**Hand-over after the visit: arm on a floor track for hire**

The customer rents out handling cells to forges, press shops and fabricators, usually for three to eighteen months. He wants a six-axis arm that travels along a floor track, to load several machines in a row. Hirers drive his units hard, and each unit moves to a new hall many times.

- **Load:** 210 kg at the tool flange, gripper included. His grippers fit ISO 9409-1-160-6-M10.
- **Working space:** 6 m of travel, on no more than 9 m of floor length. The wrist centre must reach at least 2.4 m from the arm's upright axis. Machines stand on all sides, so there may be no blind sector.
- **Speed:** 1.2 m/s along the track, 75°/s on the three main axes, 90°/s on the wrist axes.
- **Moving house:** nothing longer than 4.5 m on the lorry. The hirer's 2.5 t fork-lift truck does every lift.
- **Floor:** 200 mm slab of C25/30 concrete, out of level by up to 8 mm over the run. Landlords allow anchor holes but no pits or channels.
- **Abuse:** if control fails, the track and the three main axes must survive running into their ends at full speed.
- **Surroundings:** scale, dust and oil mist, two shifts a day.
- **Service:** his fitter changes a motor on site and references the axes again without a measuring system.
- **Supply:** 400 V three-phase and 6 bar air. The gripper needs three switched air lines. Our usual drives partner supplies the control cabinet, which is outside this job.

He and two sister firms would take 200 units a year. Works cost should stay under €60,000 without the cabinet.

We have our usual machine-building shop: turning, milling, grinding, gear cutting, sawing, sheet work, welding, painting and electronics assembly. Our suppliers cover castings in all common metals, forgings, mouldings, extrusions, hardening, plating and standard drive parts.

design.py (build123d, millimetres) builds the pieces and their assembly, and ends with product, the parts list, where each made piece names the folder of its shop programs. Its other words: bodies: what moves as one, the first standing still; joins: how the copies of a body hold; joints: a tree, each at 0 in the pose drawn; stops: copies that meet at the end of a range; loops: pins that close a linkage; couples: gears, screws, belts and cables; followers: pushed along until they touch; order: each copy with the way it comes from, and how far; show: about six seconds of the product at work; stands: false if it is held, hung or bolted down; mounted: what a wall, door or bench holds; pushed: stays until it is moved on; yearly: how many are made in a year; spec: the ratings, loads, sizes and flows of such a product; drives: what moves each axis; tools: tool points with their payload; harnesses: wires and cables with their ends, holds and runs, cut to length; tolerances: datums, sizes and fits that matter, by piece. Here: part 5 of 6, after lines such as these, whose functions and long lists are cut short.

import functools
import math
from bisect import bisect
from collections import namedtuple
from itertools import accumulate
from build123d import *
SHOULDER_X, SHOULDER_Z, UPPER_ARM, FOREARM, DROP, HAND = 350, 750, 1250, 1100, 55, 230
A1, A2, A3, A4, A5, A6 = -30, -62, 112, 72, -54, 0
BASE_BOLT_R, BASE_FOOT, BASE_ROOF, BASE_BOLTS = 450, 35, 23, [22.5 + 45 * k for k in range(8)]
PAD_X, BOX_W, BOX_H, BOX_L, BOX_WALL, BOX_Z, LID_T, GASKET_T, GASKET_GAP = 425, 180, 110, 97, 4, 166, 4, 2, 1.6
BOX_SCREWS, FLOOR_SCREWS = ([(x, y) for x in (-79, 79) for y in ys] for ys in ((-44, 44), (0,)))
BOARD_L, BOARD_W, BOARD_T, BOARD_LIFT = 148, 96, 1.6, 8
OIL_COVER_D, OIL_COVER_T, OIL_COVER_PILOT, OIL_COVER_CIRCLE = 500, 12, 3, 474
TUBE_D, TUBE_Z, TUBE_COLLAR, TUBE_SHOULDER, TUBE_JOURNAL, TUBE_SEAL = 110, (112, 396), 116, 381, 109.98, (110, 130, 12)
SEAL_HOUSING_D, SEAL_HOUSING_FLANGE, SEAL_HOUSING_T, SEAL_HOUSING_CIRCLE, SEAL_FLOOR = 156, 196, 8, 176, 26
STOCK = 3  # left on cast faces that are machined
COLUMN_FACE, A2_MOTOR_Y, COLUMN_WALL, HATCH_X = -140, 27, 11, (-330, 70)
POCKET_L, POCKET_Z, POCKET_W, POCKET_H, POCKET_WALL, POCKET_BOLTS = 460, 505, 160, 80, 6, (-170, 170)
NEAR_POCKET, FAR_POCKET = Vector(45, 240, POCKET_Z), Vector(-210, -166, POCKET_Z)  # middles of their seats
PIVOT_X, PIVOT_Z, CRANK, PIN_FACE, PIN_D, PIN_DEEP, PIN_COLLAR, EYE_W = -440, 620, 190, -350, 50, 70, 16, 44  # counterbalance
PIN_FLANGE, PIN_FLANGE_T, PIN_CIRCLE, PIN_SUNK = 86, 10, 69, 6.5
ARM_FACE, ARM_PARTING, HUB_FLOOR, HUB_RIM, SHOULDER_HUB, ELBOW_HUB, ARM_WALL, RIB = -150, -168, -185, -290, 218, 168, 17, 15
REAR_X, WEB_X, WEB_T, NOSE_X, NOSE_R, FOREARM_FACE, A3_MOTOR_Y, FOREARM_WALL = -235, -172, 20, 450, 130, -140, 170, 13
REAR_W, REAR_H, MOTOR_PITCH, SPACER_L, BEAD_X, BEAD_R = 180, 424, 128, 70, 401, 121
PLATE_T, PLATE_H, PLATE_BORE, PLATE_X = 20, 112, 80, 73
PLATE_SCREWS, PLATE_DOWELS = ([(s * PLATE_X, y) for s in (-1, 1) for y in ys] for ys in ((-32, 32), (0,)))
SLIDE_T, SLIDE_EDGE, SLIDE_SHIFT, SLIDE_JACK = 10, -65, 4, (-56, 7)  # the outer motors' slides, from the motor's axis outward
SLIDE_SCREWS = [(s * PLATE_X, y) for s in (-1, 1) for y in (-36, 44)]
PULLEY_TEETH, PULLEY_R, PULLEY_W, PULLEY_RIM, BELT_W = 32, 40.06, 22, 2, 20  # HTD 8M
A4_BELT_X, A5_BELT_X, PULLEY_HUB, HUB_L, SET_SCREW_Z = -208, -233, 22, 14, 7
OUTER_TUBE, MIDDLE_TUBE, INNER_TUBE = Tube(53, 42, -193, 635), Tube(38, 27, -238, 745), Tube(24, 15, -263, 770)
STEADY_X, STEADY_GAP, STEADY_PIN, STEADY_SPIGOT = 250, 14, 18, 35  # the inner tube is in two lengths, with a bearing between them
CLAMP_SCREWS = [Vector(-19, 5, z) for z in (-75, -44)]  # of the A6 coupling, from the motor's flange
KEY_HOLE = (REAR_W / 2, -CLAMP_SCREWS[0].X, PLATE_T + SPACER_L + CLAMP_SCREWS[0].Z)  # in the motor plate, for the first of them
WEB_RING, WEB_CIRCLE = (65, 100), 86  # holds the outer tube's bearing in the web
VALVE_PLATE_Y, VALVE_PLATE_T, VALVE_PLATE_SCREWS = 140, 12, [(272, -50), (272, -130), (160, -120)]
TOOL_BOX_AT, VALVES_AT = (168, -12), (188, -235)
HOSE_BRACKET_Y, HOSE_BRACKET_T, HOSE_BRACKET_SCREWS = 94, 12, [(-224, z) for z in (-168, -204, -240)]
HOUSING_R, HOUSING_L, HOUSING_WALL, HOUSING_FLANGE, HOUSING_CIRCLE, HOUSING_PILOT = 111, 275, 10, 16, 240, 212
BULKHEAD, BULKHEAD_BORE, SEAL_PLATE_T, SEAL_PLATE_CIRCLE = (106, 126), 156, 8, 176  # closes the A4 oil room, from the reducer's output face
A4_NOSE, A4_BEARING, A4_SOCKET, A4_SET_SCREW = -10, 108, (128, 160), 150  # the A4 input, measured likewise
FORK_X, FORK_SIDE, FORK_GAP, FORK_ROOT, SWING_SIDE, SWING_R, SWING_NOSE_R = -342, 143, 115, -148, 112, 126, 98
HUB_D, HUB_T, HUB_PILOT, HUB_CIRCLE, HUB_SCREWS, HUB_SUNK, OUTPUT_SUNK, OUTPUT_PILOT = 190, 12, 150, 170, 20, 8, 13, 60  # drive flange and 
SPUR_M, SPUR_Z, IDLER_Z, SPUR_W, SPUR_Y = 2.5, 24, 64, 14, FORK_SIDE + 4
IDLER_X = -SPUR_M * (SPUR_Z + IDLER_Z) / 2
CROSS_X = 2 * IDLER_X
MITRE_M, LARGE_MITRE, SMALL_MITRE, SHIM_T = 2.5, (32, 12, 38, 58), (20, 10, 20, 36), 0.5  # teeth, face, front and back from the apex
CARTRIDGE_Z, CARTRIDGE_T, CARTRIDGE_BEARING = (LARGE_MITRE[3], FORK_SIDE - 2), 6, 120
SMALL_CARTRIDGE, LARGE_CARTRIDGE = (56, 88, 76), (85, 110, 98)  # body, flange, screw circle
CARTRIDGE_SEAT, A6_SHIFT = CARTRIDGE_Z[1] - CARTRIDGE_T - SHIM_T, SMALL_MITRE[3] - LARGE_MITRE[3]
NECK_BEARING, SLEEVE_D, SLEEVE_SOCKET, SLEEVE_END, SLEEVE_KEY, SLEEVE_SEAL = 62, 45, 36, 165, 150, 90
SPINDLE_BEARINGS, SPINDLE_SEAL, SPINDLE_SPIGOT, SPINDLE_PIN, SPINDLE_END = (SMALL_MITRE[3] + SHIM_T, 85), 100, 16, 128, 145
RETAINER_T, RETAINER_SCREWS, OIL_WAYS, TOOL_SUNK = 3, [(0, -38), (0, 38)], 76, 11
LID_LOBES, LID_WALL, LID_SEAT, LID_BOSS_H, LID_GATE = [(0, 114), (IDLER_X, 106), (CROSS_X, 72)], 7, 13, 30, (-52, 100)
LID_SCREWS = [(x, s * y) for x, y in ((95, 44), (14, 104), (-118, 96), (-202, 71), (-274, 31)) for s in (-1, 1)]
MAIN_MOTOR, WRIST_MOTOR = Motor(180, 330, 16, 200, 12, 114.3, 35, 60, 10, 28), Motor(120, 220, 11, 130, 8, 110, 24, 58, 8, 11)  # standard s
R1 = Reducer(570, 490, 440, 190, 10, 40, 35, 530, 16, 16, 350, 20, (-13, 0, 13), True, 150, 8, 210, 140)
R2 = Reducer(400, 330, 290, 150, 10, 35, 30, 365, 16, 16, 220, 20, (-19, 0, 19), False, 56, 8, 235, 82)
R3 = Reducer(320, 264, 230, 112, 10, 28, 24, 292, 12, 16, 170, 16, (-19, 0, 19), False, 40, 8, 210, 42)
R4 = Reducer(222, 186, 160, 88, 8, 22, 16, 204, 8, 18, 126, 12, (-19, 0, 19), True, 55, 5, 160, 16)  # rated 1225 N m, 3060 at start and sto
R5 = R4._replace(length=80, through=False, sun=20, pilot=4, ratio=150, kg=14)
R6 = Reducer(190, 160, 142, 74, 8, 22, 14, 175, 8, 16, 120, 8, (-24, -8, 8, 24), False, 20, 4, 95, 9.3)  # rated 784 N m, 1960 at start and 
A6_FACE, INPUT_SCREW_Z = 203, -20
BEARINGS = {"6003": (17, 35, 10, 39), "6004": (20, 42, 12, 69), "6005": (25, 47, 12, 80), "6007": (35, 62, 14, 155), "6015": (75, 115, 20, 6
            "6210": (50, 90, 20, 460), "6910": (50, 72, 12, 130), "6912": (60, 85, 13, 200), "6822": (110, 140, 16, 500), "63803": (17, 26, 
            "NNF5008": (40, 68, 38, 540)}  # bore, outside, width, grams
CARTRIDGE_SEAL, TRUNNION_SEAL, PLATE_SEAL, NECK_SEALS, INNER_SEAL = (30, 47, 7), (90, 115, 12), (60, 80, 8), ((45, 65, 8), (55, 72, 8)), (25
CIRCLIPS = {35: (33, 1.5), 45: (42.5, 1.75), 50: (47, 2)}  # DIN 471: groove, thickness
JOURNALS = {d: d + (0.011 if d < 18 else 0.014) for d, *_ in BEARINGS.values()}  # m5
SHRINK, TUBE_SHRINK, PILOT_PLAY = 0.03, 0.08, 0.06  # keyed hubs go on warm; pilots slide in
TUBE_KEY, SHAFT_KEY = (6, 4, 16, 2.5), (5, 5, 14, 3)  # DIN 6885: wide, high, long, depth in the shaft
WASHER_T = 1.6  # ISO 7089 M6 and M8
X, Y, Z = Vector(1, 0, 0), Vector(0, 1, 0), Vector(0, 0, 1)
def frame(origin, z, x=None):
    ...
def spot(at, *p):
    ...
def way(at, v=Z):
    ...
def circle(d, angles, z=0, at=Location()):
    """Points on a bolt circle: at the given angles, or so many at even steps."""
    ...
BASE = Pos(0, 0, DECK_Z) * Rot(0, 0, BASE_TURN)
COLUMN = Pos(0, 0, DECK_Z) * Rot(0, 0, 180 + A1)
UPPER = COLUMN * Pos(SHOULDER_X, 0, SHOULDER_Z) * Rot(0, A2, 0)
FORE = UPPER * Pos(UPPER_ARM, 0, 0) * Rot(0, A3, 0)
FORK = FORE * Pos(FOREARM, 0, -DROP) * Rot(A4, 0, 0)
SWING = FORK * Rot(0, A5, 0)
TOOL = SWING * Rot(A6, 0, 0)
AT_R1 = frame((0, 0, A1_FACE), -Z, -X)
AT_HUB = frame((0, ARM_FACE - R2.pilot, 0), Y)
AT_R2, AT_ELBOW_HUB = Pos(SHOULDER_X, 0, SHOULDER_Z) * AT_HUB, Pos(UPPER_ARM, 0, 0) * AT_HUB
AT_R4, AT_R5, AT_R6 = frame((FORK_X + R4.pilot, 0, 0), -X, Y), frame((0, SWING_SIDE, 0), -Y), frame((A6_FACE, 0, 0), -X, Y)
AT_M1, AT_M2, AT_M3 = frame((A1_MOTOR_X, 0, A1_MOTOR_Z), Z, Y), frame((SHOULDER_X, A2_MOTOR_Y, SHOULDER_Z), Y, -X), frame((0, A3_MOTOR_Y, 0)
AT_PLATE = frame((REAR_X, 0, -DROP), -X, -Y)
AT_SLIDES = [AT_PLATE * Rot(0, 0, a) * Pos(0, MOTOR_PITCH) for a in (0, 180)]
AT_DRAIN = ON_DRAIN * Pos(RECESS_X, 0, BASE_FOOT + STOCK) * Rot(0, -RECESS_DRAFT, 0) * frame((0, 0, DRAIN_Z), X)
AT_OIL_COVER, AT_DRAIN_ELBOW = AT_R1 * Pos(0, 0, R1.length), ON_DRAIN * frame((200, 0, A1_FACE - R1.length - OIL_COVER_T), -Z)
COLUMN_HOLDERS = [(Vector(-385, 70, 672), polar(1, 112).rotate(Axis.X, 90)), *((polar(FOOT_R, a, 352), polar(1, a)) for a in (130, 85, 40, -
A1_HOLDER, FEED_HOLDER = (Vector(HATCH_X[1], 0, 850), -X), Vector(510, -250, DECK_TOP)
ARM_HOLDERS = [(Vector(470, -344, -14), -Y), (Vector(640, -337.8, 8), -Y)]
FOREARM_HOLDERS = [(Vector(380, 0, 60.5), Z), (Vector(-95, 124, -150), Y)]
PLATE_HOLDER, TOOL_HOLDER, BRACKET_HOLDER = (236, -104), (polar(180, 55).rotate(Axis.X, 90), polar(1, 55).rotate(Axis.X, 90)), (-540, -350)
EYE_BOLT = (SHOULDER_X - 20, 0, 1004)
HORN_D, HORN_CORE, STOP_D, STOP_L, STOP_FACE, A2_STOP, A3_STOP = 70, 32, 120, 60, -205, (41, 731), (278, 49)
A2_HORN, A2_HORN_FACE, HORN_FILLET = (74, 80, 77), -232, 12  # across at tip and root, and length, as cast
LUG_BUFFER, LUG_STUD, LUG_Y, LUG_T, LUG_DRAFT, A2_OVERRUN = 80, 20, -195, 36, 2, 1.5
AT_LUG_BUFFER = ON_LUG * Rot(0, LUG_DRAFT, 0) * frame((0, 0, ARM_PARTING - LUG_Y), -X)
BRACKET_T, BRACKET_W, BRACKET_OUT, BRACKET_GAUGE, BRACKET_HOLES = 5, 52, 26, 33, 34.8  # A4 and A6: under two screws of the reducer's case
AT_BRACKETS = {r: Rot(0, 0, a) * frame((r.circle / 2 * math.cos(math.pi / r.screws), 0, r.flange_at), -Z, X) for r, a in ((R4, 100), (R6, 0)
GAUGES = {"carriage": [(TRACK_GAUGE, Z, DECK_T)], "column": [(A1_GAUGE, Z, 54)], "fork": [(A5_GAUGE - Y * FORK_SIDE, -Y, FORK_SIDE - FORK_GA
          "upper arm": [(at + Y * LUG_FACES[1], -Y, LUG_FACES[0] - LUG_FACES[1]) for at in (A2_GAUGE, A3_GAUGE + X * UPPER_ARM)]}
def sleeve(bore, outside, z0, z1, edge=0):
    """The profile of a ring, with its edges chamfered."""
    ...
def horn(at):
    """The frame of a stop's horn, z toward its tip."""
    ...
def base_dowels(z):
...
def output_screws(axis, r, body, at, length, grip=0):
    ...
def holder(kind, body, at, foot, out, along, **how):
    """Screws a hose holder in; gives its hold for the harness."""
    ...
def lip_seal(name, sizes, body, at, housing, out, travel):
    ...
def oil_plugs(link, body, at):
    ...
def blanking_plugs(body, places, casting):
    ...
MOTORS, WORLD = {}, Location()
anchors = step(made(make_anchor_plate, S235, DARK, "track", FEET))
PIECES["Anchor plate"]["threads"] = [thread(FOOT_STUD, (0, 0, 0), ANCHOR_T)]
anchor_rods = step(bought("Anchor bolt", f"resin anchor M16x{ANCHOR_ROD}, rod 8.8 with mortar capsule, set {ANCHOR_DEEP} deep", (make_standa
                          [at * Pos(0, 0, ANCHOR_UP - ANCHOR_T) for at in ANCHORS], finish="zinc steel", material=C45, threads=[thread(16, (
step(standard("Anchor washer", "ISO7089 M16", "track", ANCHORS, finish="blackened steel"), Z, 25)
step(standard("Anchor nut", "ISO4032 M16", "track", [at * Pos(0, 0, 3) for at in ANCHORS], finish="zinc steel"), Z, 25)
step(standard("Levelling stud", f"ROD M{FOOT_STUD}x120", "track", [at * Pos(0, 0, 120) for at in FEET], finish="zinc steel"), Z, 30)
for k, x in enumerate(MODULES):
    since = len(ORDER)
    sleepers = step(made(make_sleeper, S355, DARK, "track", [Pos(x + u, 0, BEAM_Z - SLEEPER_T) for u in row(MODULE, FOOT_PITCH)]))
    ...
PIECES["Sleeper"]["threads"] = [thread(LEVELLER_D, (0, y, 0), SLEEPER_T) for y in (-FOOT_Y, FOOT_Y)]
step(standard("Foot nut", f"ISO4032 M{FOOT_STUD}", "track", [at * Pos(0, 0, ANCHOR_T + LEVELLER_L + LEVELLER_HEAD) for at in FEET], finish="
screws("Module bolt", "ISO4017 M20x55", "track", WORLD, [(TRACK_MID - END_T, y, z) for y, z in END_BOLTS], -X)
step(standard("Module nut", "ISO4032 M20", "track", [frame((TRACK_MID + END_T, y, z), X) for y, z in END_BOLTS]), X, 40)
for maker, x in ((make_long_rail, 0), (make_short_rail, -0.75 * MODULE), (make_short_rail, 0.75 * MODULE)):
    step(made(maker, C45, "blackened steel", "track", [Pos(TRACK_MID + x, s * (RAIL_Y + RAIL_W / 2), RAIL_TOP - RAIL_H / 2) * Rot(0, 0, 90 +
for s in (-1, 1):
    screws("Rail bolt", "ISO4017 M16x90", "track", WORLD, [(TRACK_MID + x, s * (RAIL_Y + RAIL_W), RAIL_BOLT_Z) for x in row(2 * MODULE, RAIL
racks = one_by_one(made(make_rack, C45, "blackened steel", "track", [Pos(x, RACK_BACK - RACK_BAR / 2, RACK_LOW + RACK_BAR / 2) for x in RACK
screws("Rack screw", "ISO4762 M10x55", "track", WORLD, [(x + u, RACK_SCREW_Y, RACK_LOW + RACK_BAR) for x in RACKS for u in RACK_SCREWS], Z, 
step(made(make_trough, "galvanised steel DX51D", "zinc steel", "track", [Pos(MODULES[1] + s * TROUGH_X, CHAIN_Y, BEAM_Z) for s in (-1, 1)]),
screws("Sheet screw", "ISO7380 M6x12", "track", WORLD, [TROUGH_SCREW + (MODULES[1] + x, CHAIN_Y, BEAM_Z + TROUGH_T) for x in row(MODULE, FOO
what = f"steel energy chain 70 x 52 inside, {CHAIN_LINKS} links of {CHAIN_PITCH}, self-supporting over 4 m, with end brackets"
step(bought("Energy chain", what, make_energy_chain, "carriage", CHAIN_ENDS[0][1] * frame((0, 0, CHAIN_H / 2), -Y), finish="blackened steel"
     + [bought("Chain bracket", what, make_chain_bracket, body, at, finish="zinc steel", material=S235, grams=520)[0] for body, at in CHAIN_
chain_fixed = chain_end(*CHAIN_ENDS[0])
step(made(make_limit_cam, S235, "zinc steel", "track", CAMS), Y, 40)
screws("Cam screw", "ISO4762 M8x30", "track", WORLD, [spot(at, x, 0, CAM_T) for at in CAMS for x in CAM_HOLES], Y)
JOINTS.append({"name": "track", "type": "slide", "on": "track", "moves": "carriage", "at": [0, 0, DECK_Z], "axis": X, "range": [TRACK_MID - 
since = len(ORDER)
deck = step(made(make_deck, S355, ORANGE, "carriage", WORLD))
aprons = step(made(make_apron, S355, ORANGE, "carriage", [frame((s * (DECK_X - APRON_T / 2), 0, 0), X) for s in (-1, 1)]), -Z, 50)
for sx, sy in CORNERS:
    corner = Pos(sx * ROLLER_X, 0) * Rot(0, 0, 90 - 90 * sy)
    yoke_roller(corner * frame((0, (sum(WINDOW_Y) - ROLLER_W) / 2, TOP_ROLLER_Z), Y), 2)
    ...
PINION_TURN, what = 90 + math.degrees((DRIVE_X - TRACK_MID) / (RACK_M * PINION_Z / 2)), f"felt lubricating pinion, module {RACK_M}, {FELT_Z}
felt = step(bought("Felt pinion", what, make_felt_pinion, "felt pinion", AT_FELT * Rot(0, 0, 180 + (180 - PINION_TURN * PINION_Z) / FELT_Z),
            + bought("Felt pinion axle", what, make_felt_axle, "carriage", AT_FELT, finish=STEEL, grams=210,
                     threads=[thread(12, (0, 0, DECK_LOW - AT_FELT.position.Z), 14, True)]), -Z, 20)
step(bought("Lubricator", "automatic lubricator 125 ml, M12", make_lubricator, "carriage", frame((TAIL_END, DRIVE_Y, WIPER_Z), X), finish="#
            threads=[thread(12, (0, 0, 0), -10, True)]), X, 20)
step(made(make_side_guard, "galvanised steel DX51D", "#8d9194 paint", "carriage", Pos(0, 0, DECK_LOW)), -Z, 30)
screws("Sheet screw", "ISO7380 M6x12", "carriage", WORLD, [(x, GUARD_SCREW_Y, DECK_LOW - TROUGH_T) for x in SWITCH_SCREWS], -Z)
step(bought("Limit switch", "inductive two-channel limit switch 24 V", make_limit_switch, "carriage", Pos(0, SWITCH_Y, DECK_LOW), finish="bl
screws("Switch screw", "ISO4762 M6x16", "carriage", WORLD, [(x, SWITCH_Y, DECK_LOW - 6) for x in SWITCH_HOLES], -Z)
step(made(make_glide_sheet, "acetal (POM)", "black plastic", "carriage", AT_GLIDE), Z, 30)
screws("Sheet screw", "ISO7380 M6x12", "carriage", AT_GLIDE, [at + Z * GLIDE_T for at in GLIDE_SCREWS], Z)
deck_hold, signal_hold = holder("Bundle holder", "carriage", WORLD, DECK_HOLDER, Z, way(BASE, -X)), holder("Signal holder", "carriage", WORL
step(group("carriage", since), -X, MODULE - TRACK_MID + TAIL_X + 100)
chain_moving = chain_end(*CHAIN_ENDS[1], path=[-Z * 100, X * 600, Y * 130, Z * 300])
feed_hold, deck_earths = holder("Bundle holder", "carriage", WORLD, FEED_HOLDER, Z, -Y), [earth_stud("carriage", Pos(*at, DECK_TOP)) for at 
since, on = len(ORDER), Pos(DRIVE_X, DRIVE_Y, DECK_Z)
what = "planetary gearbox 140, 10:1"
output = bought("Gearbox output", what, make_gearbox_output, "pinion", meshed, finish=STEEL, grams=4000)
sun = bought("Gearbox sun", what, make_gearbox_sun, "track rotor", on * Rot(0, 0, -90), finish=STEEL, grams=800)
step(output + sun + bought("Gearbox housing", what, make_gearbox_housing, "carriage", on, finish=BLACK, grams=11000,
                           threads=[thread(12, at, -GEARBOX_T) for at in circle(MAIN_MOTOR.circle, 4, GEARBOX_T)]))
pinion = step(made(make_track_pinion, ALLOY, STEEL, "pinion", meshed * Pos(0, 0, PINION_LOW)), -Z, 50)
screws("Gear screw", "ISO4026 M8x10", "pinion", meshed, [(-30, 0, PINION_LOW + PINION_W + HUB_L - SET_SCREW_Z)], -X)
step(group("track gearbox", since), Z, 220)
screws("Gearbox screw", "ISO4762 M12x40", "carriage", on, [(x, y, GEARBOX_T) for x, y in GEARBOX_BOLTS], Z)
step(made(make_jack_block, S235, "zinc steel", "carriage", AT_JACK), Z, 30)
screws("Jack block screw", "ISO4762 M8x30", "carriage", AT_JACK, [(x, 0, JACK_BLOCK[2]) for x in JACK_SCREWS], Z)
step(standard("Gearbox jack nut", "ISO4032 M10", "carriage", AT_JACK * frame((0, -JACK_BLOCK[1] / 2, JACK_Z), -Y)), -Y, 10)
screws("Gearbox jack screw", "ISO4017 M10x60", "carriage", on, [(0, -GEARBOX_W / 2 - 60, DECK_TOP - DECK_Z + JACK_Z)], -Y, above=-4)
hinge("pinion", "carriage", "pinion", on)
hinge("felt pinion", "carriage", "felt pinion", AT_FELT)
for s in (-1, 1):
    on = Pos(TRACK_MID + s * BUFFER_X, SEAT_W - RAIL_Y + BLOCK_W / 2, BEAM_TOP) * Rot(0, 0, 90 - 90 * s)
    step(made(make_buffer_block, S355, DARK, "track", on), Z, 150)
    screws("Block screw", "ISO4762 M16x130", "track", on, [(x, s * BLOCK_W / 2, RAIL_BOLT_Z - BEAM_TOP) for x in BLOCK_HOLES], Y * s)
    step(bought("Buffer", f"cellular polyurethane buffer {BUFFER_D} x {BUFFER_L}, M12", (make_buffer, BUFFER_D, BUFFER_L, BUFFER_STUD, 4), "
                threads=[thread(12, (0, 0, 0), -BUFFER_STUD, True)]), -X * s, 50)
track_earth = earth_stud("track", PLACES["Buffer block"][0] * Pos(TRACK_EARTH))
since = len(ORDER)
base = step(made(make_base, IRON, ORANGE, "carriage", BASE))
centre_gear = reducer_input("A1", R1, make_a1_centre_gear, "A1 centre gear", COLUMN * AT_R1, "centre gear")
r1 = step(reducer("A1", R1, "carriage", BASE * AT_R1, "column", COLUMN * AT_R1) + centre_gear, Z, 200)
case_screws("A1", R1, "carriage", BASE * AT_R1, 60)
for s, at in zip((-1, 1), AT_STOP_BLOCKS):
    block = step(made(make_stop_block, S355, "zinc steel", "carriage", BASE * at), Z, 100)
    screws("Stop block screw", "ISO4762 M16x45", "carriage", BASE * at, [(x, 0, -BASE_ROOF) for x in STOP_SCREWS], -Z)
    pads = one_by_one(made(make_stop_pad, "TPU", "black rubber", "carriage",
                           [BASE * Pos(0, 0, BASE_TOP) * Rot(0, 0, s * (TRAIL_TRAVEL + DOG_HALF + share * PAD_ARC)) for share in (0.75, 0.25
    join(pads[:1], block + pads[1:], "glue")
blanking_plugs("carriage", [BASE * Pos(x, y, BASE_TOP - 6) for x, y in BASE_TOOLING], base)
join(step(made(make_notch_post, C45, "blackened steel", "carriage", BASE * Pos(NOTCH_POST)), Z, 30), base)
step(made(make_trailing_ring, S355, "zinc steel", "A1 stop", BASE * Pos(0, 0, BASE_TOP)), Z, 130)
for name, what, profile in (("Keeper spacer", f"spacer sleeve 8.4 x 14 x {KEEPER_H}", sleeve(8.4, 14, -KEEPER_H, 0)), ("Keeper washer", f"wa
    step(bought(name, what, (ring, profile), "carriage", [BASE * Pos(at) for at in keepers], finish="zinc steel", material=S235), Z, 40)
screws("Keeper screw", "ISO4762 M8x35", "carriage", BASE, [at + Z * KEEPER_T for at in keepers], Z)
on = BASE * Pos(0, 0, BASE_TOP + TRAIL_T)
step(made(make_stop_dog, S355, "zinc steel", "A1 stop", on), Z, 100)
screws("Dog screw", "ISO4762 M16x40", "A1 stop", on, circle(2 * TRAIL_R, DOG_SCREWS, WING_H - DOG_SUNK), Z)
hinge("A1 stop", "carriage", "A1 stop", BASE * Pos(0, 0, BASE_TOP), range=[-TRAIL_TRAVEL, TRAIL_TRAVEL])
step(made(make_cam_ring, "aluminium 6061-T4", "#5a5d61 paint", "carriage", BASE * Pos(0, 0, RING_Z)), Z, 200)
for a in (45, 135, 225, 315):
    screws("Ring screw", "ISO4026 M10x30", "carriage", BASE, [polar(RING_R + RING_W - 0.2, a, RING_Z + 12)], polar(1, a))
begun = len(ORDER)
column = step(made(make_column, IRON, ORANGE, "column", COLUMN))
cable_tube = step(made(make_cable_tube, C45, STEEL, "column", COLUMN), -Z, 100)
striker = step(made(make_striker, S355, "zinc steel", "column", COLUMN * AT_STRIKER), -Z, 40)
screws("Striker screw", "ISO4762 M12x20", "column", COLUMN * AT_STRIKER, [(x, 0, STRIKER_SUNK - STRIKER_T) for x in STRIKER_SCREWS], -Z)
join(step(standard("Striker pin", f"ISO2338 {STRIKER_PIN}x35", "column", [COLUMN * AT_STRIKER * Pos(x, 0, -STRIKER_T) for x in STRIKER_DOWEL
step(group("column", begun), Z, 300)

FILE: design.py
output_screws("A1", R1, "column", COLUMN * AT_R1, 180)
begun, on = len(ORDER), BASE * AT_OIL_COVER
seal_housing = step(made(make_seal_housing, ALU, "aluminium", "carriage", on))
lip_seal("A1 tube seal", TUBE_SEAL, "carriage", on * Pos(0, 0, SEAL_FLOOR - TUBE_SEAL[2]), seal_housing, Z, 35)
join(step(bearing("6822", "column", "carriage", on * Pos(0, 0, -OIL_COVER_PILOT)), Z, 25)[1:], seal_housing)
step(made(make_oil_cover, ALU, "aluminium", "carriage", on), Z, 25)
screws("Cap screw", "ISO4762 M6x20", "carriage", on, circle(SEAL_HOUSING_CIRCLE, 8, OIL_COVER_T + SEAL_HOUSING_T), Z)
step(bought("Drain elbow", "swivel elbow fitting M12 for a 10 hose", make_drain_elbow, "carriage", BASE * AT_DRAIN_ELBOW, finish="nickel", grams=45, threads=[thread(12, (0, 0, 0), -10, True)]), -Z, 15)
step(group("oil cover", begun), -Z, 160)
PIECES["A1 reducer case"]["threads"] = [thread(6, at, -12) for at in circle(OIL_COVER_CIRCLE, 16, R1.length)]
screws("Cap screw", "ISO4762 M6x20", "carriage", on, circle(OIL_COVER_CIRCLE, 16, OIL_COVER_T), Z)
for z, out in zip(TUBE_Z, (-Z, Z)):
    join(step(bought("Grommet", "rubber grommet for a 100 bore", make_grommet, "column", COLUMN * frame((0, 0, z), out), finish="black rubber", material="rubber NBR"), out, 400), cable_tube)
step(bought("Drain valve", "bulkhead oil drain valve M16 for a 10 hose, with capped nipple", make_drain_valve, "carriage", BASE * AT_DRAIN, finish="brass", grams=70,
            threads=[thread(16, (0, 0, 0), -10, True)]), way(BASE * AT_DRAIN), 30)
turret = group("base and column", since)
join(step(standard("Base pin", "ISO2338 20x50", "carriage", [BASE * Pos(at) for at in base_dowels(-25)]), Z, 40), deck)
step(turret, Z, 400)
screws("Base bolt", "ISO4017 M24x70", "carriage", BASE, circle(2 * BASE_BOLT_R, BASE_BOLTS, BASE_FOOT), Z, 90, finish=ORANGE)
hinge("A1", "carriage", "column", COLUMN, range=[-185 - A1, 185 - A1])
hinge("A1 centre gear", "column", "A1 centre gear", COLUMN)


def geared_motor(axis, r, maker, body, at, travel):
    """A main motor goes in with the reducer's input gear on its shaft."""
    since = len(ORDER)
    rotor = step(motor(axis, MAIN_MOTOR, body, at))[:1]
    gear = step(reducer_input(axis, r, maker, f"{axis} rotor", at), -way(at), 70)
    PIECES[f"{axis} reducer input"]["threads"] = [{**thread(8, (-MAIN_MOTOR.shaft / 2, 0, INPUT_SCREW_Z), 0), "to": Vector(-34.5 if r is R1 else -28, 0, INPUT_SCREW_Z)}]
    screws("Gear screw", "ISO4026 M8x10", f"{axis} rotor", at, [(-MAIN_MOTOR.shaft / 2 - 10, 0, INPUT_SCREW_Z)], -X, above=10)
    step(group(f"{axis} motor", since), way(at), travel)
    motor_screws(axis, body)
    return gear


couple("A1 centre gear", "A1", -R1.ratio / 4, centre_gear, r1, unit=True)
couple("A1 rotor", "A1 centre gear", -4, geared_motor("A1", R1, make_a1_input, "column", COLUMN * AT_M1, 560), centre_gear, unit=True)

# A2
r2 = step(reducer("A2", R2, "column", COLUMN * AT_R2, "upper arm", UPPER * AT_HUB), way(COLUMN, -Y), 160)
case_screws("A2", R2, "column", COLUMN * AT_R2, 55)
upper_arm = step(made(make_upper_arm, IRON, ORANGE, "upper arm", UPPER), way(COLUMN, -Y), 250)
output_screws("A2", R2, "upper arm", UPPER * AT_HUB, 60, ARM_FACE - R2.pilot - HUB_FLOOR)
hinge("A2", "column", "upper arm", UPPER, Y, range=[-146 - A2, -A2])
couple("A2 rotor", "A2", R2.ratio, geared_motor("A2", R2, (sun_shaft, R2, A2_MOTOR_Y), "column", COLUMN * AT_M2, 320), r2, unit=True)

# A3
since = len(ORDER)
forearm = step(made(make_forearm, A356, ORANGE, "forearm", FORE))
blanking_plugs("forearm", [FORE * frame((x, s * y, z), Y * s) for (x, z), y in zip(FOREARM_VENTS, VENT_PLUGS) for s in (-1, 1)], forearm)
lip_seal("A3 shaft seal", (R3.sun, 55, 8), "forearm", FORE * AT_HUB * Pos(0, 0, R3.length + STOCK), forearm, way(FORE, -Y), 120)
r3 = step(reducer("A3", R3, "forearm", FORE * AT_HUB, "upper arm", UPPER * AT_ELBOW_HUB), way(FORE, -Y), 120)
case_screws("A3", R3, "forearm", FORE * AT_HUB, 45)
step(group("forearm", since), way(FORE, Y), 100)
output_screws("A3", R3, "upper arm", UPPER * AT_ELBOW_HUB, 50, ARM_FACE - R3.pilot - HUB_FLOOR)
hinge("A3", "upper arm", "forearm", FORE, Y, range=[-119 - A3, 155 - A3])
couple("A3 rotor", "A3", -R3.ratio, geared_motor("A3", R3, (sun_shaft, R3, A3_MOTOR_Y), "forearm", FORE * AT_M3, 280), r3, unit=True)


def half_tooth(z):
    return Rot(0, 0, 180 / z)


def mitre(sizes, d, body, at, shaft):
    """It goes on warm from the apex, against a shoulder. On a solid shaft a screw and washer hold it there."""
    name = {(32, SLEEVE_D): "Tube mitre gear", (32, 15): "Large mitre gear", (20, 15): "Small mitre gear"}[sizes[0], d]
    gear = step(bought(name, f"hardened mitre gear, module {MITRE_M}, {sizes[0]} teeth, bore {d} {'H7' if d > 15 else 'P6'}", (make_mitre, sizes, d, TUBE_KEY if d > 15 else SHAFT_KEY), body, at,
                       finish=STEEL, material=GEAR_STEEL, grams=420 if sizes is LARGE_MITRE else 120), -way(at), 40)
    join(gear, shaft)
    if d == 15:
        step(bought("Gear washer", "washer DIN 440 5.5x18x2", (ring, sleeve(5.5, 18, -2, 0)), body, at * Pos(0, 0, sizes[2]), finish="zinc steel", material=S235), -way(at), 10)
        screws("Retainer screw", "ISO4762 M5x10", body, at, [(0, 0, sizes[2] - 2)], -Z)
    return gear


def mitre_cartridge(body, maker, sizes, link, at, phase=Location()):
    """Built on the bench with shaft, bearings, seal and mitre gear, it goes in as one, on its shim. Without a maker, the shaft is the A6 reducer's input."""
    large, out, spin, since = sizes is LARGE_MITRE, way(at), at * phase, len(ORDER)
    housing = step(made(make_large_cartridge if large else make_small_cartridge, C45, STEEL, link, at))
    outer = step(bearing("6005", body, link, at * Pos(0, 0, CARTRIDGE_BEARING)), out, 30)
    lip_seal("Cartridge seal", CARTRIDGE_SEAL, link, at * Pos(0, 0, CARTRIDGE_Z[1] - CARTRIDGE_SEAL[2]), housing, out, 15)
    shaft = step(made(maker, ALLOY, STEEL, body, spin) if maker else reducer_input("A6", R6, make_a6_input, body, spin), out, 130)
    seat_bearing(outer, shaft, housing)
    seat_bearing(step(bearing("6004", body, link, at * Pos(0, 0, CARTRIDGE_Z[0])), -out, 60), shaft, housing)
    if maker and not large:
        step(made(make_bearing_spacer, "free-cutting steel 11SMnPb30", STEEL, body, at), -out, 45)
    if maker:
        fit_key(SHAFT_KEY, 15, key_middle(sizes), body, spin, shaft)
    gear = mitre(sizes, 15, body, spin * Pos(0, 0, 0 if maker else -A6_SHIFT), shaft)
    step(made(make_large_shim if large else make_small_shim, "steel DC01", STEEL, link, at * Pos(0, 0, CARTRIDGE_SEAT)), -out, 130)
    step(group(body, since), out, 140)
    screws("Cartridge screw", "ISO4762 M5x16", link, at, circle((LARGE_CARTRIDGE if large else SMALL_CARTRIDGE)[2], 4, CARTRIDGE_Z[1]), Z)
    hinge(body, link, body, at)
    return gear, shaft


# Wrist, built on a bench. First the swing housing with the A6 and A5 reducers
A5_SIDE, A6_SIDE, BACK = FORK * ON_A3, FORK * ON_A5, way(FORK, -X)
bench = since = len(ORDER)
swing = step(made(make_swing_housing, A356, ORANGE, "swing", SWING))
a6_mitre, a6_input = mitre_cartridge("A6 input", None, SMALL_MITRE, "swing", SWING * ON_A6_INPUT, half_tooth(SMALL_MITRE[0]))
PIECES["A6 reducer input"]["threads"] = [thread(5, (0, 0, SMALL_MITRE[2] + 0.5 - A6_SHIFT), 10)]
r6 = step(reducer("A6", R6, "swing", SWING * AT_R6, "flange", TOOL * AT_R6), way(SWING, X), 60)
case_screws("A6", R6, "swing", SWING * AT_R6, 30)
step(made(make_tool_flange, C45, STEEL, "flange", TOOL * ON_A4 * Pos(0, 0, HAND)), way(SWING, X), 30)
output_screws("A6", R6, "flange", TOOL * AT_R6, 30, HAND - A6_FACE - TOOL_SUNK)
r5 = reducer_input("A5", R5, (ring, sleeve(0, R5.case - 2, R5.length, R5.length + 2.5)), "swing", SWING * AT_R5, "cover")
step(r5 + reducer("A5", R5, "swing", SWING * AT_R5, "fork", FORK * AT_R5), way(A5_SIDE), 100)
case_screws("A5", R5, "swing", SWING * AT_R5, 35)
swing_bearing = step(bearing("6015", "fork", "swing", A6_SIDE * Pos(0, 0, SWING_BEARING)), way(A6_SIDE), 40)
lip_seal("Trunnion seal", TRUNNION_SEAL, "swing", A6_SIDE * Pos(0, 0, SWING_SIDE - TRUNNION_SEAL[2]), swing, way(A6_SIDE), 20)
hand = group("swing housing", since)

# The fork, with a train of three gears on each side
fork = step(made(make_fork, A356, ORANGE, "fork", FORK))
trains = {axis: mitre_cartridge(f"{axis} cross shaft", maker, sizes, "fork", on * Pos(CROSS_X, 0))
          for axis, on, maker, sizes in (("A5", A5_SIDE, make_a5_pinion_shaft, LARGE_MITRE), ("A6", A6_SIDE, make_a6_pinion_shaft, SMALL_MITRE))}
step(hand, -BACK, 300)
a5_input = step(reducer_input("A5", R5, make_a5_input, "A5 input", FORK * AT_R5), way(A5_SIDE), 130)
drive_flange = step(made(make_drive_flange, C45, STEEL, "fork", A5_SIDE * Pos(0, 0, FORK_SIDE)), way(A5_SIDE), 70)
output_screws("A5", R5, "fork", FORK * AT_R5, 40, FORK_SIDE - SWING_SIDE - OUTPUT_SUNK)
for k in (2, 1):
    seat_bearing(step(bearing("6005", "A5 input", "fork", A5_SIDE * Pos(0, 0, FORK_SIDE - k * BEARINGS["6005"][2])), way(A5_SIDE), 50), a5_input, drive_flange)
step(made(make_bearing_retainer, S355, STEEL, "fork", A5_SIDE * Pos(0, 0, FORK_SIDE)), way(A5_SIDE), 30)
screws("Retainer screw", "ISO4762 M5x10", "fork", A5_SIDE, [(x, y, FORK_SIDE + RETAINER_T) for x, y in RETAINER_SCREWS], Z)
input_gear = step(made(make_input_gear, ALLOY, STEEL, "A5 input", A5_SIDE * Pos(0, 0, SPUR_Y)), way(A5_SIDE), 30)
join(input_gear, a5_input)
seat_bearing(swing_bearing, step(made(make_trunnion, C45, STEEL, "fork", A6_SIDE * Pos(0, 0, FORK_SIDE)), way(A6_SIDE), 80), swing)
axle_mitre, axle = mitre_cartridge("A6 axle", make_a6_pinion_shaft, SMALL_MITRE, "fork", A6_SIDE)
for axis, on, last, lead in (("A5", A5_SIDE, input_gear, "A5 input"), ("A6", A6_SIDE, axle, "A6 axle")):
    screws("Hub screw", "ISO4762 M8x20", "fork", on, circle(HUB_CIRCLE, HUB_SCREWS, FORK_SIDE - HUB_SUNK), Z)
    at = on * Pos(IDLER_X, 0, SPUR_Y)
    step(made(make_idler_pin, C45, STEEL, "fork", on * Pos(IDLER_X, 0, FORK_SIDE)), way(on), 20)
    since = len(ORDER)
    idler = step(made(make_idler, ALLOY, STEEL, f"{axis} idler", at * half_tooth(IDLER_Z)))
    join(step(bearing("6004", "fork", f"{axis} idler", at * Pos(0, 0, 2)), way(on), 20)[1:], idler)
    step(group(f"{axis} idler", since), way(on), 30)
    step(standard("Idler washer", "ISO7089 M12", "fork", at * Pos(0, 0, SPUR_W)), way(on), 20)
    screws("Idler screw", "ISO4762 M12x45", "fork", at, [(0, 0, SPUR_W + 2.5)], Z)
    step(made(make_fork_cover, A356, ORANGE, "fork", on * Pos(0, 0, FORK_SIDE)), way(on), 50)
    screws("Cover screw", "ISO4762 M6x25", "fork", on, [(x, y, FORK_SIDE + LID_SEAT) for x, y in LID_SCREWS], Z)
    hinge(f"{axis} idler", "fork", f"{axis} idler", at)
    couple(f"{axis} idler", lead, -SPUR_Z / IDLER_Z, idler, last)
    couple(f"{axis} cross shaft", f"{axis} idler", -IDLER_Z / SPUR_Z, trains[axis][1], idler)

# Sleeve and spindle with the two inner tubes. Shims before and behind the neck's bearing set their mesh
SHAFTS = FORK * Pos(-FOREARM, 0) * ON_A4
AT_OUTER, AT_MIDDLE, AT_INNER = FORE * ON_SHAFTS, SHAFTS * half_tooth(LARGE_MITRE[0]), SHAFTS * half_tooth(SMALL_MITRE[0])
AT_SLEEVE, AT_SPINDLE = (at * Pos(0, 0, FOREARM + CROSS_X) * Rot(180, 0, 0) for at in (AT_MIDDLE, AT_INNER))


def cross_pin(x, shaft):
    join(step(standard("Spindle pin", f"ISO2338 5x{INNER_TUBE.outside}", "A6 shaft", AT_INNER * frame((0, -INNER_TUBE.outside / 2, x), Y)), way(AT_INNER, Y), 30), shaft)


since, behind = len(ORDER), AT_SLEEVE * Pos(0, 0, NECK_BEARING + BEARINGS["6210"][2])
gear_sleeve = step(made(make_gear_sleeve, ALLOY, STEEL, "A5 tube", AT_SLEEVE))
seat_bearing(step(bearing("6210", "A5 tube", "fork", AT_SLEEVE * Pos(0, 0, NECK_BEARING)), BACK, 110), gear_sleeve, fork)
circlip(50, "A5 tube", behind, BACK, 90)
shim(70, 90, "fork", AT_SLEEVE * Pos(0, 0, NECK_BEARING - SHIM_T), -BACK, 35)
fit_key(TUBE_KEY, SLEEVE_D, key_middle(LARGE_MITRE), "A5 tube", AT_SLEEVE, gear_sleeve)
tube_mitre = mitre(LARGE_MITRE, SLEEVE_D, "A5 tube", AT_SLEEVE, gear_sleeve)
circlip(SLEEVE_D, "A5 tube", AT_SLEEVE * Pos(0, 0, LARGE_MITRE[2] - CIRCLIPS[SLEEVE_D][1]), -BACK, 15)
begun = len(ORDER)
spindle = step(made(make_gear_spindle, ALLOY, STEEL, "A6 shaft", AT_SPINDLE))
seat_bearing(step(bearing("6003", "A6 shaft", "A5 tube", AT_SPINDLE * Pos(0, 0, SPINDLE_BEARINGS[1])), -BACK, 80), spindle, gear_sleeve)

front_tube = step(made(make_inner_front_tube, S355, STEEL, "A6 shaft", AT_INNER), BACK, 40)
join(front_tube, spindle)
cross_pin(FOREARM + CROSS_X - SPINDLE_PIN, spindle)
step(group("spindle", begun), BACK, 150)
lip_seal("Spindle seal", INNER_SEAL, "A5 tube", AT_SLEEVE * Pos(0, 0, SPINDLE_SEAL), gear_sleeve, BACK, 540)
begun, (_, outside, wide, _) = len(ORDER), BEARINGS["63803"]
steady, on = step(made(make_steady_journal, ALLOY, STEEL, "A6 shaft", AT_INNER)), AT_INNER * Pos(0, 0, STEADY_X - wide / 2)
rings = step(bearing("63803", "A6 shaft", "A5 tube", on), -BACK, 50)
tolerance_ring = step(bought("Tolerance ring", f"corrugated tolerance ring {outside} x {MIDDLE_TUBE.bore} x {wide}", (ring, sleeve(outside - 0.02, MIDDLE_TUBE.bore + SHRINK, 0, wide)), "A5 tube", on,
                             finish=STEEL, material="spring steel", flexible=True), -BACK, 50)
seat_bearing(rings, steady, tolerance_ring)
inner_tube = step(made(make_inner_tube, S355, STEEL, "A6 shaft", AT_INNER), BACK, 40)
step(group("inner tube", begun), BACK, 40)
join(inner_tube + front_tube, steady)
for x in STEADY_PINS:
    cross_pin(x, steady)
seat_bearing(step(bearing("6202", "A6 shaft", "A5 tube", AT_SPINDLE * Pos(0, 0, SPINDLE_BEARINGS[0])), -BACK, 35), spindle, gear_sleeve)
shim(15, 21, "A6 shaft", AT_SPINDLE * Pos(0, 0, SMALL_MITRE[3]), -BACK, 25)
fit_key(SHAFT_KEY, 15, key_middle(SMALL_MITRE), "A6 shaft", AT_SPINDLE, spindle, -BACK * 30)
shaft_mitre = mitre(SMALL_MITRE, 15, "A6 shaft", AT_SPINDLE, spindle)
begun = len(ORDER)
middle_tube = step(made(make_middle_tube, S355, STEEL, "A5 tube", AT_MIDDLE))
fit_key(TUBE_KEY, SLEEVE_SOCKET, TUBE_KEYS[MIDDLE_TUBE][1], "A5 tube", AT_MIDDLE, middle_tube)
step(group("middle tube", begun), BACK, 1020)
join(middle_tube, gear_sleeve + tolerance_ring)
step(group("inner tubes", since), BACK, 140)
shim(70, 90, "fork", behind, BACK, 1080)
since = len(ORDER)
carrier = step(made(make_seal_carrier, ALU, "aluminium", "fork", AT_SLEEVE))
lip_seal("Sleeve seal", NECK_SEALS[0], "fork", AT_SLEEVE * Pos(0, 0, SLEEVE_SEAL), carrier, -BACK, 20)
lip_seal("A4 front seal", NECK_SEALS[1], "fork", AT_SLEEVE * frame((0, 0, NECK_END), -Z), carrier, BACK, 15)
step(group("seal carrier", since), BACK, 1080)

# The housing with the A4 reducer, then the reducer's input with the outer tube
since, on = len(ORDER), FORE * Pos(FOREARM, 0, -DROP) * AT_R4
step(made(make_wrist_housing, A356, ORANGE, "forearm", AT_OUTER * Pos(0, 0, NOSE_X)))
r4 = step(reducer("A4", R4, "forearm", on, "fork", FORK * AT_R4), -BACK, 60)
PIECES["A4 reducer case"]["finish"] = ORANGE
case_screws("A4", R4, "forearm", on, 35)
step(group("wrist housing", since), BACK, 1080)
output_screws("A4", R4, "fork", FORK * AT_R4, 100)
since = len(ORDER)
a4_input = step(reducer_input("A4", R4, make_a4_input, "A4 tube", on))
PIECES["A4 reducer input"]["threads"] = [{**thread(6, (-25, 0, A4_SET_SCREW), 0), "to": Vector(-PLATE_SEAL[0] / 2, 0, A4_SET_SCREW)}]
rings = step(bearing("6912", "A4 tube", "forearm", on * Pos(0, 0, A4_BEARING)), BACK, 60)
seal_plate = step(made(make_seal_plate, C45, STEEL, "forearm", on), BACK, 60)
join(rings[:1], a4_input)
lip_seal("A4 rear seal", PLATE_SEAL, "forearm", on * Pos(0, 0, BULKHEAD[1] + SEAL_PLATE_T - PLATE_SEAL[2]), seal_plate, BACK, 40)
begun = len(ORDER)
outer_tube = step(made(make_outer_tube, S355, STEEL, "A4 tube", AT_OUTER))
fit_key(TUBE_KEY, 50, TUBE_KEYS[OUTER_TUBE][1], "A4 tube", AT_OUTER, outer_tube)
step(group("outer tube", begun), BACK, 40)
join(outer_tube, a4_input)
screws("Tube screw", "ISO4026 M6x6", "A4 tube", on, [(-JOURNALS[50] / 2 - 6, 0, A4_SET_SCREW)], -X)
step(group("A4 input", since), BACK, 1060)
screws("Cap screw", "ISO4762 M6x20", "forearm", on, circle(SEAL_PLATE_CIRCLE, 8, BULKHEAD[1] + SEAL_PLATE_T), Z)
step(group("wrist", bench), -BACK, 730)
screws("Wrist screw", "ISO4762 M10x35", "forearm", AT_OUTER, circle(HOUSING_CIRCLE, 12, NOSE_X + HOUSING_FLANGE), Z, 120, finish=ORANGE)
for link, at, r in (("forearm", on, R4), ("swing", SWING * AT_R6, R6)):
    gauge_cartridge(15, link, at * AT_BRACKETS[r] * frame((BRACKET_OUT + BRACKET_T, 0, BRACKET_GAUGE), X))
hinge("A4", "forearm", "fork", FORK, X, range=[-350 - A4, 350 - A4])
hinge("A5", "fork", "swing", SWING, Y, range=[-125 - A5, 125 - A5])
hinge("A6", "swing", "flange", TOOL, X, range=[-350 - A6, 350 - A6])
for name, on, at in (("A4 tube", "forearm", AT_OUTER), ("A5 tube", "fork", SHAFTS), ("A6 shaft", "fork", SHAFTS), ("A5 input", "fork", A5_SIDE)):
    hinge(name, on, name, at)
# The controller turns the motors of A5 and A6 to make up for A4, and that of A6 for A5 too. Each shaft is listed with its own axis only
couple("A4 tube", "A4", R4.ratio, a4_input, r4, unit=True)
couple("A5 input", "A5", -R5.ratio, a5_input, r5, unit=True)
couple("A6 input", "A6", R6.ratio, a6_input, r6, unit=True)
couple("A6 axle", "A6 input", -1, axle_mitre, a6_mitre)
couple("A5 tube", "A5 cross shaft", 1, tube_mitre, trains["A5"][0])
couple("A6 shaft", "A6 cross shaft", 1, shaft_mitre, trains["A6"][0])

# Behind the elbow. Each outer motor goes in with its slide and belt, which is laid on through the open middle
seat_bearing(step(bearing("6910", "A4 tube", "forearm", AT_OUTER * Pos(0, 0, WEB_X)), BACK, 110), outer_tube, forearm)
step(made(make_web_ring, S355, STEEL, "forearm", AT_OUTER * Pos(0, 0, WEB_X - RETAINER_T)), BACK, 100)
screws("Retainer screw", "ISO4762 M5x10", "forearm", AT_OUTER, circle(WEB_CIRCLE, 4, WEB_X - RETAINER_T), -Z)
BELTS = (("A4", A4_BELT_X, OUTER_TUBE, outer_tube, AT_OUTER, make_a4_tube_pulley, make_a4_motor_pulley), ("A5", A5_BELT_X, MIDDLE_TUBE, middle_tube, AT_MIDDLE, make_a5_tube_pulley, make_a5_motor_pulley))
for (axis, x, sizes, tube, at, driven, driver), slide in zip(BELTS, AT_SLIDES):
    if sizes is MIDDLE_TUBE:
        join(step(bearing("6007", "A5 tube", "A4 tube", AT_OUTER * Pos(0, 0, A4_BELT_X)), BACK, 100)[:1], tube)
    fit_key(TUBE_KEY, round(TUBE_ENDS[sizes][0][0]), TUBE_KEYS[sizes][0], f"{axis} tube", at, tube, BACK * 100)
    tube_pulley = step(made(driven, C45, "blackened steel", f"{axis} tube", at * Pos(0, 0, x + PULLEY_W) * Rot(180, 0, 0)), BACK, 100)
    join(tube_pulley, tube)
    if sizes is MIDDLE_TUBE:
        circlip(35, "A5 tube", at * Pos(0, 0, x - CIRCLIPS[35][1]), BACK, 100)
    since, on = len(ORDER), FORE * frame((x, 0, slide.position.Z), X, Y)
    step(made(make_motor_slide, S355, ORANGE, "forearm", FORE * slide))
    step(motor(axis, WRIST_MOTOR, "forearm", FORE * frame(spot(slide, 0, 0, SLIDE_T), -X, Y)), BACK, 70)
    motor_screws(axis, "forearm")
    wheel = step(made(driver, C45, "blackened steel", f"{axis} rotor", on), -BACK, 60)
    screws("Pulley screw", "ISO4026 M6x10", f"{axis} rotor", on, [(-PULLEY_HUB, 0, PULLEY_SCREW_Z[axis])], -X)
    belt = step(bought("Belt", "toothed belt HTD 512-8M-20", make_belt, "forearm", FORE * frame((x + 1, 0, -DROP), X, way(slide, Y)), finish="black rubber", material="rubber CR", grams=60), -BACK, 50)
    step(group(f"{axis} motor", since), BACK, 100)
    step(standard("Slide washer", "ISO7089 M8", "forearm", [FORE * slide * Pos(*p, SLIDE_T) for p in SLIDE_SCREWS]), BACK, 10)
    screws("Slide screw", "ISO4762 M8x25", "forearm", FORE * slide, [(*p, SLIDE_T + WASHER_T) for p in SLIDE_SCREWS], Z)
    couple(f"{axis} rotor", f"{axis} tube", None, wheel, tube_pulley, belt=belt[0])
fit_key(TUBE_KEY, INNER_TUBE.outside, *TUBE_KEYS[INNER_TUBE], "A6 shaft", AT_INNER, inner_tube)
on = FORE * AT_PLATE
join(step(standard("Plate pin", "ISO2338 8x30", "forearm", [on * Pos(*p, -15) for p in PLATE_DOWELS]), BACK, 20), forearm)
since = len(ORDER)
motor_plate = step(made(make_motor_plate, ALU, ORANGE, "forearm", on))
for s in (-1, 1):
    join(step(bought("Slot seal", "self-adhesive closed-cell EPDM sponge strip 10 x 10", make_slot_seal, "forearm", on * frame((0, s * PLATE_H / 2, SLIDE_T / 2), Y * s),
                     finish="black rubber", material="foam"), way(on, Y * s), 10), motor_plate, "glue")
    step(standard("Belt jack nut", "ISO4032 M6", "forearm", [on * frame((x, s * PLATE_H / 2, SLIDE_JACK[1]), Y * s) for x in (-PLATE_X, PLATE_X)]), way(on, Y * s), 10)
    screws("Belt jack screw", "ISO4017 M6x20", "forearm", on, [(x, s * (MOTOR_PITCH + SLIDE_JACK[0] - 4), SLIDE_JACK[1]) for x in (-PLATE_X, PLATE_X)], Y * s)
step(group("motor plate", since), BACK, 300)
screws("Plate screw", "ISO4762 M8x35", "forearm", on, [(x, y, PLATE_T) for x, y in PLATE_SCREWS], Z)
step(made(make_motor_spacer, ALU, BLACK, "forearm", on * Pos(0, 0, PLATE_T)), BACK, 260)
since, x = len(ORDER), REAR_X - PLATE_T - SPACER_L
on = AT_INNER * Pos(0, 0, x) * Rot(180, 0, 0)
rotor = step(motor("A6", WRIST_MOTOR, "forearm", FORE * frame((x, 0, -DROP), -X, Y), "A6 shaft", on))[:1]
coupling = step(bought("Coupling", "disc coupling with keyed clamping hubs 24 / 24", make_coupling, "A6 shaft", on, finish=STEEL, grams=520,
                       threads=[{**thread(6, at - Y * 6, 0), "to": at - Y * 22} for at in CLAMP_SCREWS]), -BACK, 60)
screws("Clamp screw", "ISO4762 M6x16", "A6 shaft", on, CLAMP_SCREWS, Y)  # the tube's is drawn tight last, through a hole in the motor plate
join(coupling, rotor + inner_tube, "clamp")
step(group("A6 motor", since), BACK, 240)
motor_screws("A6", "forearm", SPACER_L)

blanking_plugs("forearm", [FORE * AT_PLATE * frame(KEY_HOLE, X)], motor_plate)

# Fork-lift pockets, then the counterbalance that passes the far one
for seat, s in ((NEAR_POCKET, 1), (FAR_POCKET, -1)):
    on = COLUMN * frame(seat, Z, X * s)
    step(made(make_fork_lift_pocket, S355, DARK, "column", on * Pos(0, POCKET_W / 2)), way(on, Y), 60)
    for name, what in (("Pocket washer", "ISO7089 M16"), ("Pocket bolt", "ISO4017 M16x30")):
        for x in POCKET_BOLTS:
            step(standard(name, what, "column", on * frame((x, POCKET_WALL + 3 * ("x" in what), 0), Y)), path=[way(on, Y) * 40, way(on, X) * math.copysign(100, x)])
PINS = (("column", column, COLUMN * frame((PIVOT_X, PIN_FACE, PIVOT_Z), -Y)), ("upper arm", upper_arm, UPPER * frame((0, PIN_FACE, CRANK), -Y)))
pivot, crank = (spot(at, 0, 0, PIN_COLLAR + BEARINGS["NNF5008"][2] / 2) for *_, at in PINS)
for name, casting, at in PINS:
    join(step(made(make_balancer_pin, ALLOY, STEEL, name, at), way(at), PIN_DEEP + 10), casting)
    screws("Pin flange screw", "ISO4762 M6x16", name, at, circle(PIN_CIRCLE, 4, PIN_FLANGE_T - PIN_SUNK), Z)
on = frame(pivot, crank - pivot, way(COLUMN, Y).cross(crank - pivot))
since, what = len(ORDER), "hydropneumatic counterbalance, piston 60, rod 40, 230 bar with the arm level"
step(bought("Balancer barrel", what, make_balancer_barrel, "balancer", on, finish=BLACK, grams=17000,
            threads=[*(thread(20, (x, 0, 355), 20) for x in (-VESSEL_X, VESSEL_X)), {**thread(12, AT_GAUGE.position, 0), "to": spot(AT_GAUGE, 0, 0, -16)}])
     + bought("Balancer rod", what, make_balancer_rod, "balancer rod", on * Pos(0, 0, (crank - pivot).length), finish="chrome", grams=7000)
     + bought("Accumulator", what, make_accumulator, "balancer", [on * Pos(x, 0, 355) for x in (-VESSEL_X, VESSEL_X)], finish=BLACK, grams=3500, threads=[thread(20, (0, 0, 0), 16, True)])
     + bought("Pressure gauge", what, make_gauge, "balancer", on * AT_GAUGE, finish="chrome", grams=250, threads=[thread(12, (0, 0, 0), -12, True)]))
for k, ((name, _, at), moves, part) in enumerate(zip(PINS, ("balancer", "balancer rod"), ("barrel", "rod")), 1):
    seat_bearing(step(bearing("NNF5008", name, moves, at * Pos(0, 0, PIN_COLLAR)), way(at), 50), [f"Balancer pin-{k}"], [f"Balancer {part}-1"])
step(group("counterbalance", since), way(COLUMN, -Y), 100)
for name, _, at in PINS:
    at = at * Pos(0, 0, PIN_COLLAR + BEARINGS["NNF5008"][2])
    step(made(make_pin_washer, S235, "zinc steel", name, at), way(at), 20)
    screws("Pin screw", "ISO4762 M12x25", name, at, [(0, 0, 6)], Z)
hinge("balancer", "column", "balancer", on, Y)
JOINTS.append({"name": "balancer rod", "type": "slide", "on": "balancer", "moves": "balancer rod", "at": pivot, "axis": way(on),
               "range": [ROD_L + 80 - (crank - pivot).length, ROD_L + 355 - (crank - pivot).length]})

# Fittings
step(bought("Eye bolt", "eye bolt DIN 580 M24", make_eye_bolt, "column", COLUMN * Pos(EYE_BOLT), finish="blackened steel", grams=870,
            threads=[thread(24, (0, 0, 0), -30, True)]), Z, 40)
for name, link, casting, at, sizes in (("Horn cap", "column", column, COLUMN * horn(A2_STOP) * Pos(0, 0, -A2_HORN_FACE), A2_HORN),
                                       ("Stop buffer", "forearm", forearm, FORE * horn(A3_STOP) * Pos(0, 0, -STOP_FACE), (HORN_D, HORN_D, STOP_L))):
    join(step(bought(name, f"polyurethane buffer cap {STOP_D} x {sizes[0]}, {sizes[2]} deep, 90 Shore A", (make_stop_buffer, *sizes), link, at, finish="black rubber", material="TPU"),
              way(at), sizes[2] + 5), casting, "glue" if sizes is A2_HORN else "press")
step(bought("Lug buffer", f"polyurethane buffer {LUG_BUFFER} x {LUG_BUFFER}, 90 Shore A, on a steel plate with stud M12", (make_buffer, LUG_BUFFER, LUG_BUFFER, LUG_STUD, 0), "upper arm",
            UPPER * AT_LUG_BUFFER, finish="black rubber", material="TPU", grams=620, threads=[thread(12, (0, 0, 0), -LUG_STUD, True)]), way(UPPER * AT_LUG_BUFFER), LUG_STUD + 5)
for link, name, at in (("column", "column", COLUMN), ("upper arm", "upper arm", UPPER), ("forearm", "forearm", FORE), ("housing", "forearm", AT_OUTER * Pos(0, 0, NOSE_X)),
                       ("carriage", "carriage", WORLD), ("fork", "fork", FORK), ("swing", "swing", SWING), *(("cover", "fork", on * Pos(0, 0, FORK_SIDE)) for on in (A5_SIDE, A6_SIDE))):
    for foot, out, _ in GAUGES.get(link, []):
        gauge_cartridge(43 if link == "fork" else 58, name, at * frame(foot, out))
    oil_plugs(link, name, at)
axis_hold = holder("Axis holder", "column", COLUMN, *A1_HOLDER, Z)
column_holds = [holder("Conduit holder", "column", COLUMN, at, out, out.cross(Z) if k else (out.cross(Y) + Y * 0.7).normalized()) for k, (at, out) in enumerate(COLUMN_HOLDERS)]
arm_holds = [holder("Conduit holder", "upper arm", UPPER, at, out, X) for at, out in ARM_HOLDERS]
VALVE_FACE = VALVE_PLATE_Y + VALVE_PLATE_T
step(made(make_valve_plate, ALU, BLACK, "forearm", FORE * frame((0, VALVE_FACE, 0), -Y)), way(FORE, Y), 60)
screws("Valve plate screw", "ISO4762 M8x25", "forearm", FORE, [(x, VALVE_FACE, z) for x, z in VALVE_PLATE_SCREWS], Y)
AT_TOOL_BOX, AT_VALVES = (FORE * frame((x, VALVE_FACE, z), Y) for x, z in (TOOL_BOX_AT, VALVES_AT))
step(bought("Tool box", "disconnection box for three air lines", make_tool_box, "forearm", AT_TOOL_BOX, finish="#e6e6e2 plastic", grams=500), way(FORE, Y), 60)
screws("Cap screw", "ISO4762 M6x20", "forearm", AT_TOOL_BOX, [(0, y, 10) for y in (-44, 44)], Z)
what = "valve terminal, three 3/2 valves 24 V with exhaust silencers"
step(bought("Valve block", what, make_valve_block, "forearm", AT_VALVES, finish="black plastic", grams=1300)
     + bought("Silencer", what, make_silencer, "forearm", [AT_VALVES * Pos(k * VALVE_PITCH, 40, 70) for k in (-1, 0, 1)], finish="#e6e6e2 plastic", grams=6), way(FORE, Y), 60)
screws("Valve screw", "ISO4762 M6x30", "forearm", AT_VALVES, [(x, 0, 20) for x in (-58, 58)], Z)
step(made(make_hose_bracket, ALU, BLACK, "forearm", FORE * frame((0, HOSE_BRACKET_Y + HOSE_BRACKET_T, 0), -Y)), way(FORE, Y), 60)
screws("Cover screw", "ISO4762 M6x25", "forearm", FORE, [(x, HOSE_BRACKET_Y + HOSE_BRACKET_T, z) for x, z in HOSE_BRACKET_SCREWS], Y)
forearm_holds = [holder("Conduit holder", "forearm", FORE, at, out, along) for at, out, along in
                 ((*FOREARM_HOLDERS[0], Y), ((PLATE_HOLDER[0], VALVE_FACE, PLATE_HOLDER[1]), Y, Vector(-2, 0, -1)), (*FOREARM_HOLDERS[1], -X))]
tool_holds = [holder("Tool hose holder", "forearm", FORE, (BRACKET_HOLDER[0], HOSE_BRACKET_Y, BRACKET_HOLDER[1]), -Y, Z), holder("Tool hose holder", "forearm", FORE, *TOOL_HOLDER, Y.cross(TOOL_HOLDER[1]))]

# The two sealed boxes on the base: sockets on one lid, the resolver board on the other. Their screws bear on bare metal
BOX_DEPTH = LID_T + BOX_L + GASKET_GAP
SOCKET_FLOOR, BOARD_FLOOR = (BASE * frame((0, 0, BOX_Z), side) * Pos(0, 0, PAD_X + GASKET_GAP) for side in (X, -X))
AT_SOCKETS, AT_BOARD_LID = (at * Pos(0, 0, BOX_DEPTH) for at in (SOCKET_FLOOR, BOARD_FLOOR))
AT_BOARD, AT_PANEL_SOCKETS = AT_BOARD_LID * Pos(0, 0, -BOARD_LIFT) * Rot(0, 180, 0), [BOARD_FLOOR * frame((*at, 0), -Z) for at in PANEL_SOCKETS]
AT_HOOD, POWER_PLUG = AT_SOCKETS * Pos(*MOTOR_SOCKET, LID_T), "heavy-duty connector 24 B with earthed frame, three modules of 4 x 40 A 830 V and three of 8 x 16 A 400 V"
for at, floor in ((SOCKET_FLOOR, make_socket_floor), (BOARD_FLOOR, make_board_floor)):
    step(made(make_box_gasket, "rubber NBR", "black rubber", "carriage", at * Pos(0, 0, -GASKET_GAP)), way(at), 20)
    since = len(ORDER)
    join(step(made(floor, "aluminium 5052-H32", BLACK, "carriage", at)), step(made(make_base_box, "aluminium 6063-T6", BLACK, "carriage", at * Pos(0, 0, LID_T)), way(at), 20), "weld")
    if at is BOARD_FLOOR:
        step(bought("Panel socket", "sealed panel socket M12, 8 poles, screen on the shell, with PTFE leads", make_panel_socket, "carriage", AT_PANEL_SOCKETS, finish="nickel", grams=22,
                    threads=[thread(16, (0, 0, 0), PANEL_SOCKET_ENDS[0], True, 1.5)]), -way(at), 20)
        step(bought("Lock nut M16", "lock nut M16x1.5", (make_nut, 16, 20, 4), "carriage", [on * Pos(0, 0, -LID_T - 4) for on in AT_PANEL_SOCKETS], finish="nickel", grams=5,
                    threads=[thread(16, (0, 0, 0), 4, pitch=1.5)]), way(at), BOX_L + 5)
    step(group("socket box" if at is SOCKET_FLOOR else "board box", since), way(at), 40)
    screws("Floor screw", "ISO4762 M6x16", "carriage", at, [(x, y, LID_T) for x, y in FLOOR_SCREWS], Z)
on = SOCKET_FLOOR * Pos(0, 0, LID_T)
step(bought("Cable entry", "split cable entry frame IP66 with three inserts", make_cable_entry, "carriage", on, finish="black plastic", grams=160), way(on), BOX_L + 5)
screws("Entry screw", "ISO4762 M5x20", "carriage", on, [(x, y, ENTRY_T) for x, y in ENTRY_SCREWS], Z)
entry_holds = {f"{name} entry": {"by": "Cable entry-1", "at": spot(on, *at, ENTRY_T / 2), "along": way(on), "after": "@socket lid"} for name, (at, _) in ENTRIES.items()}
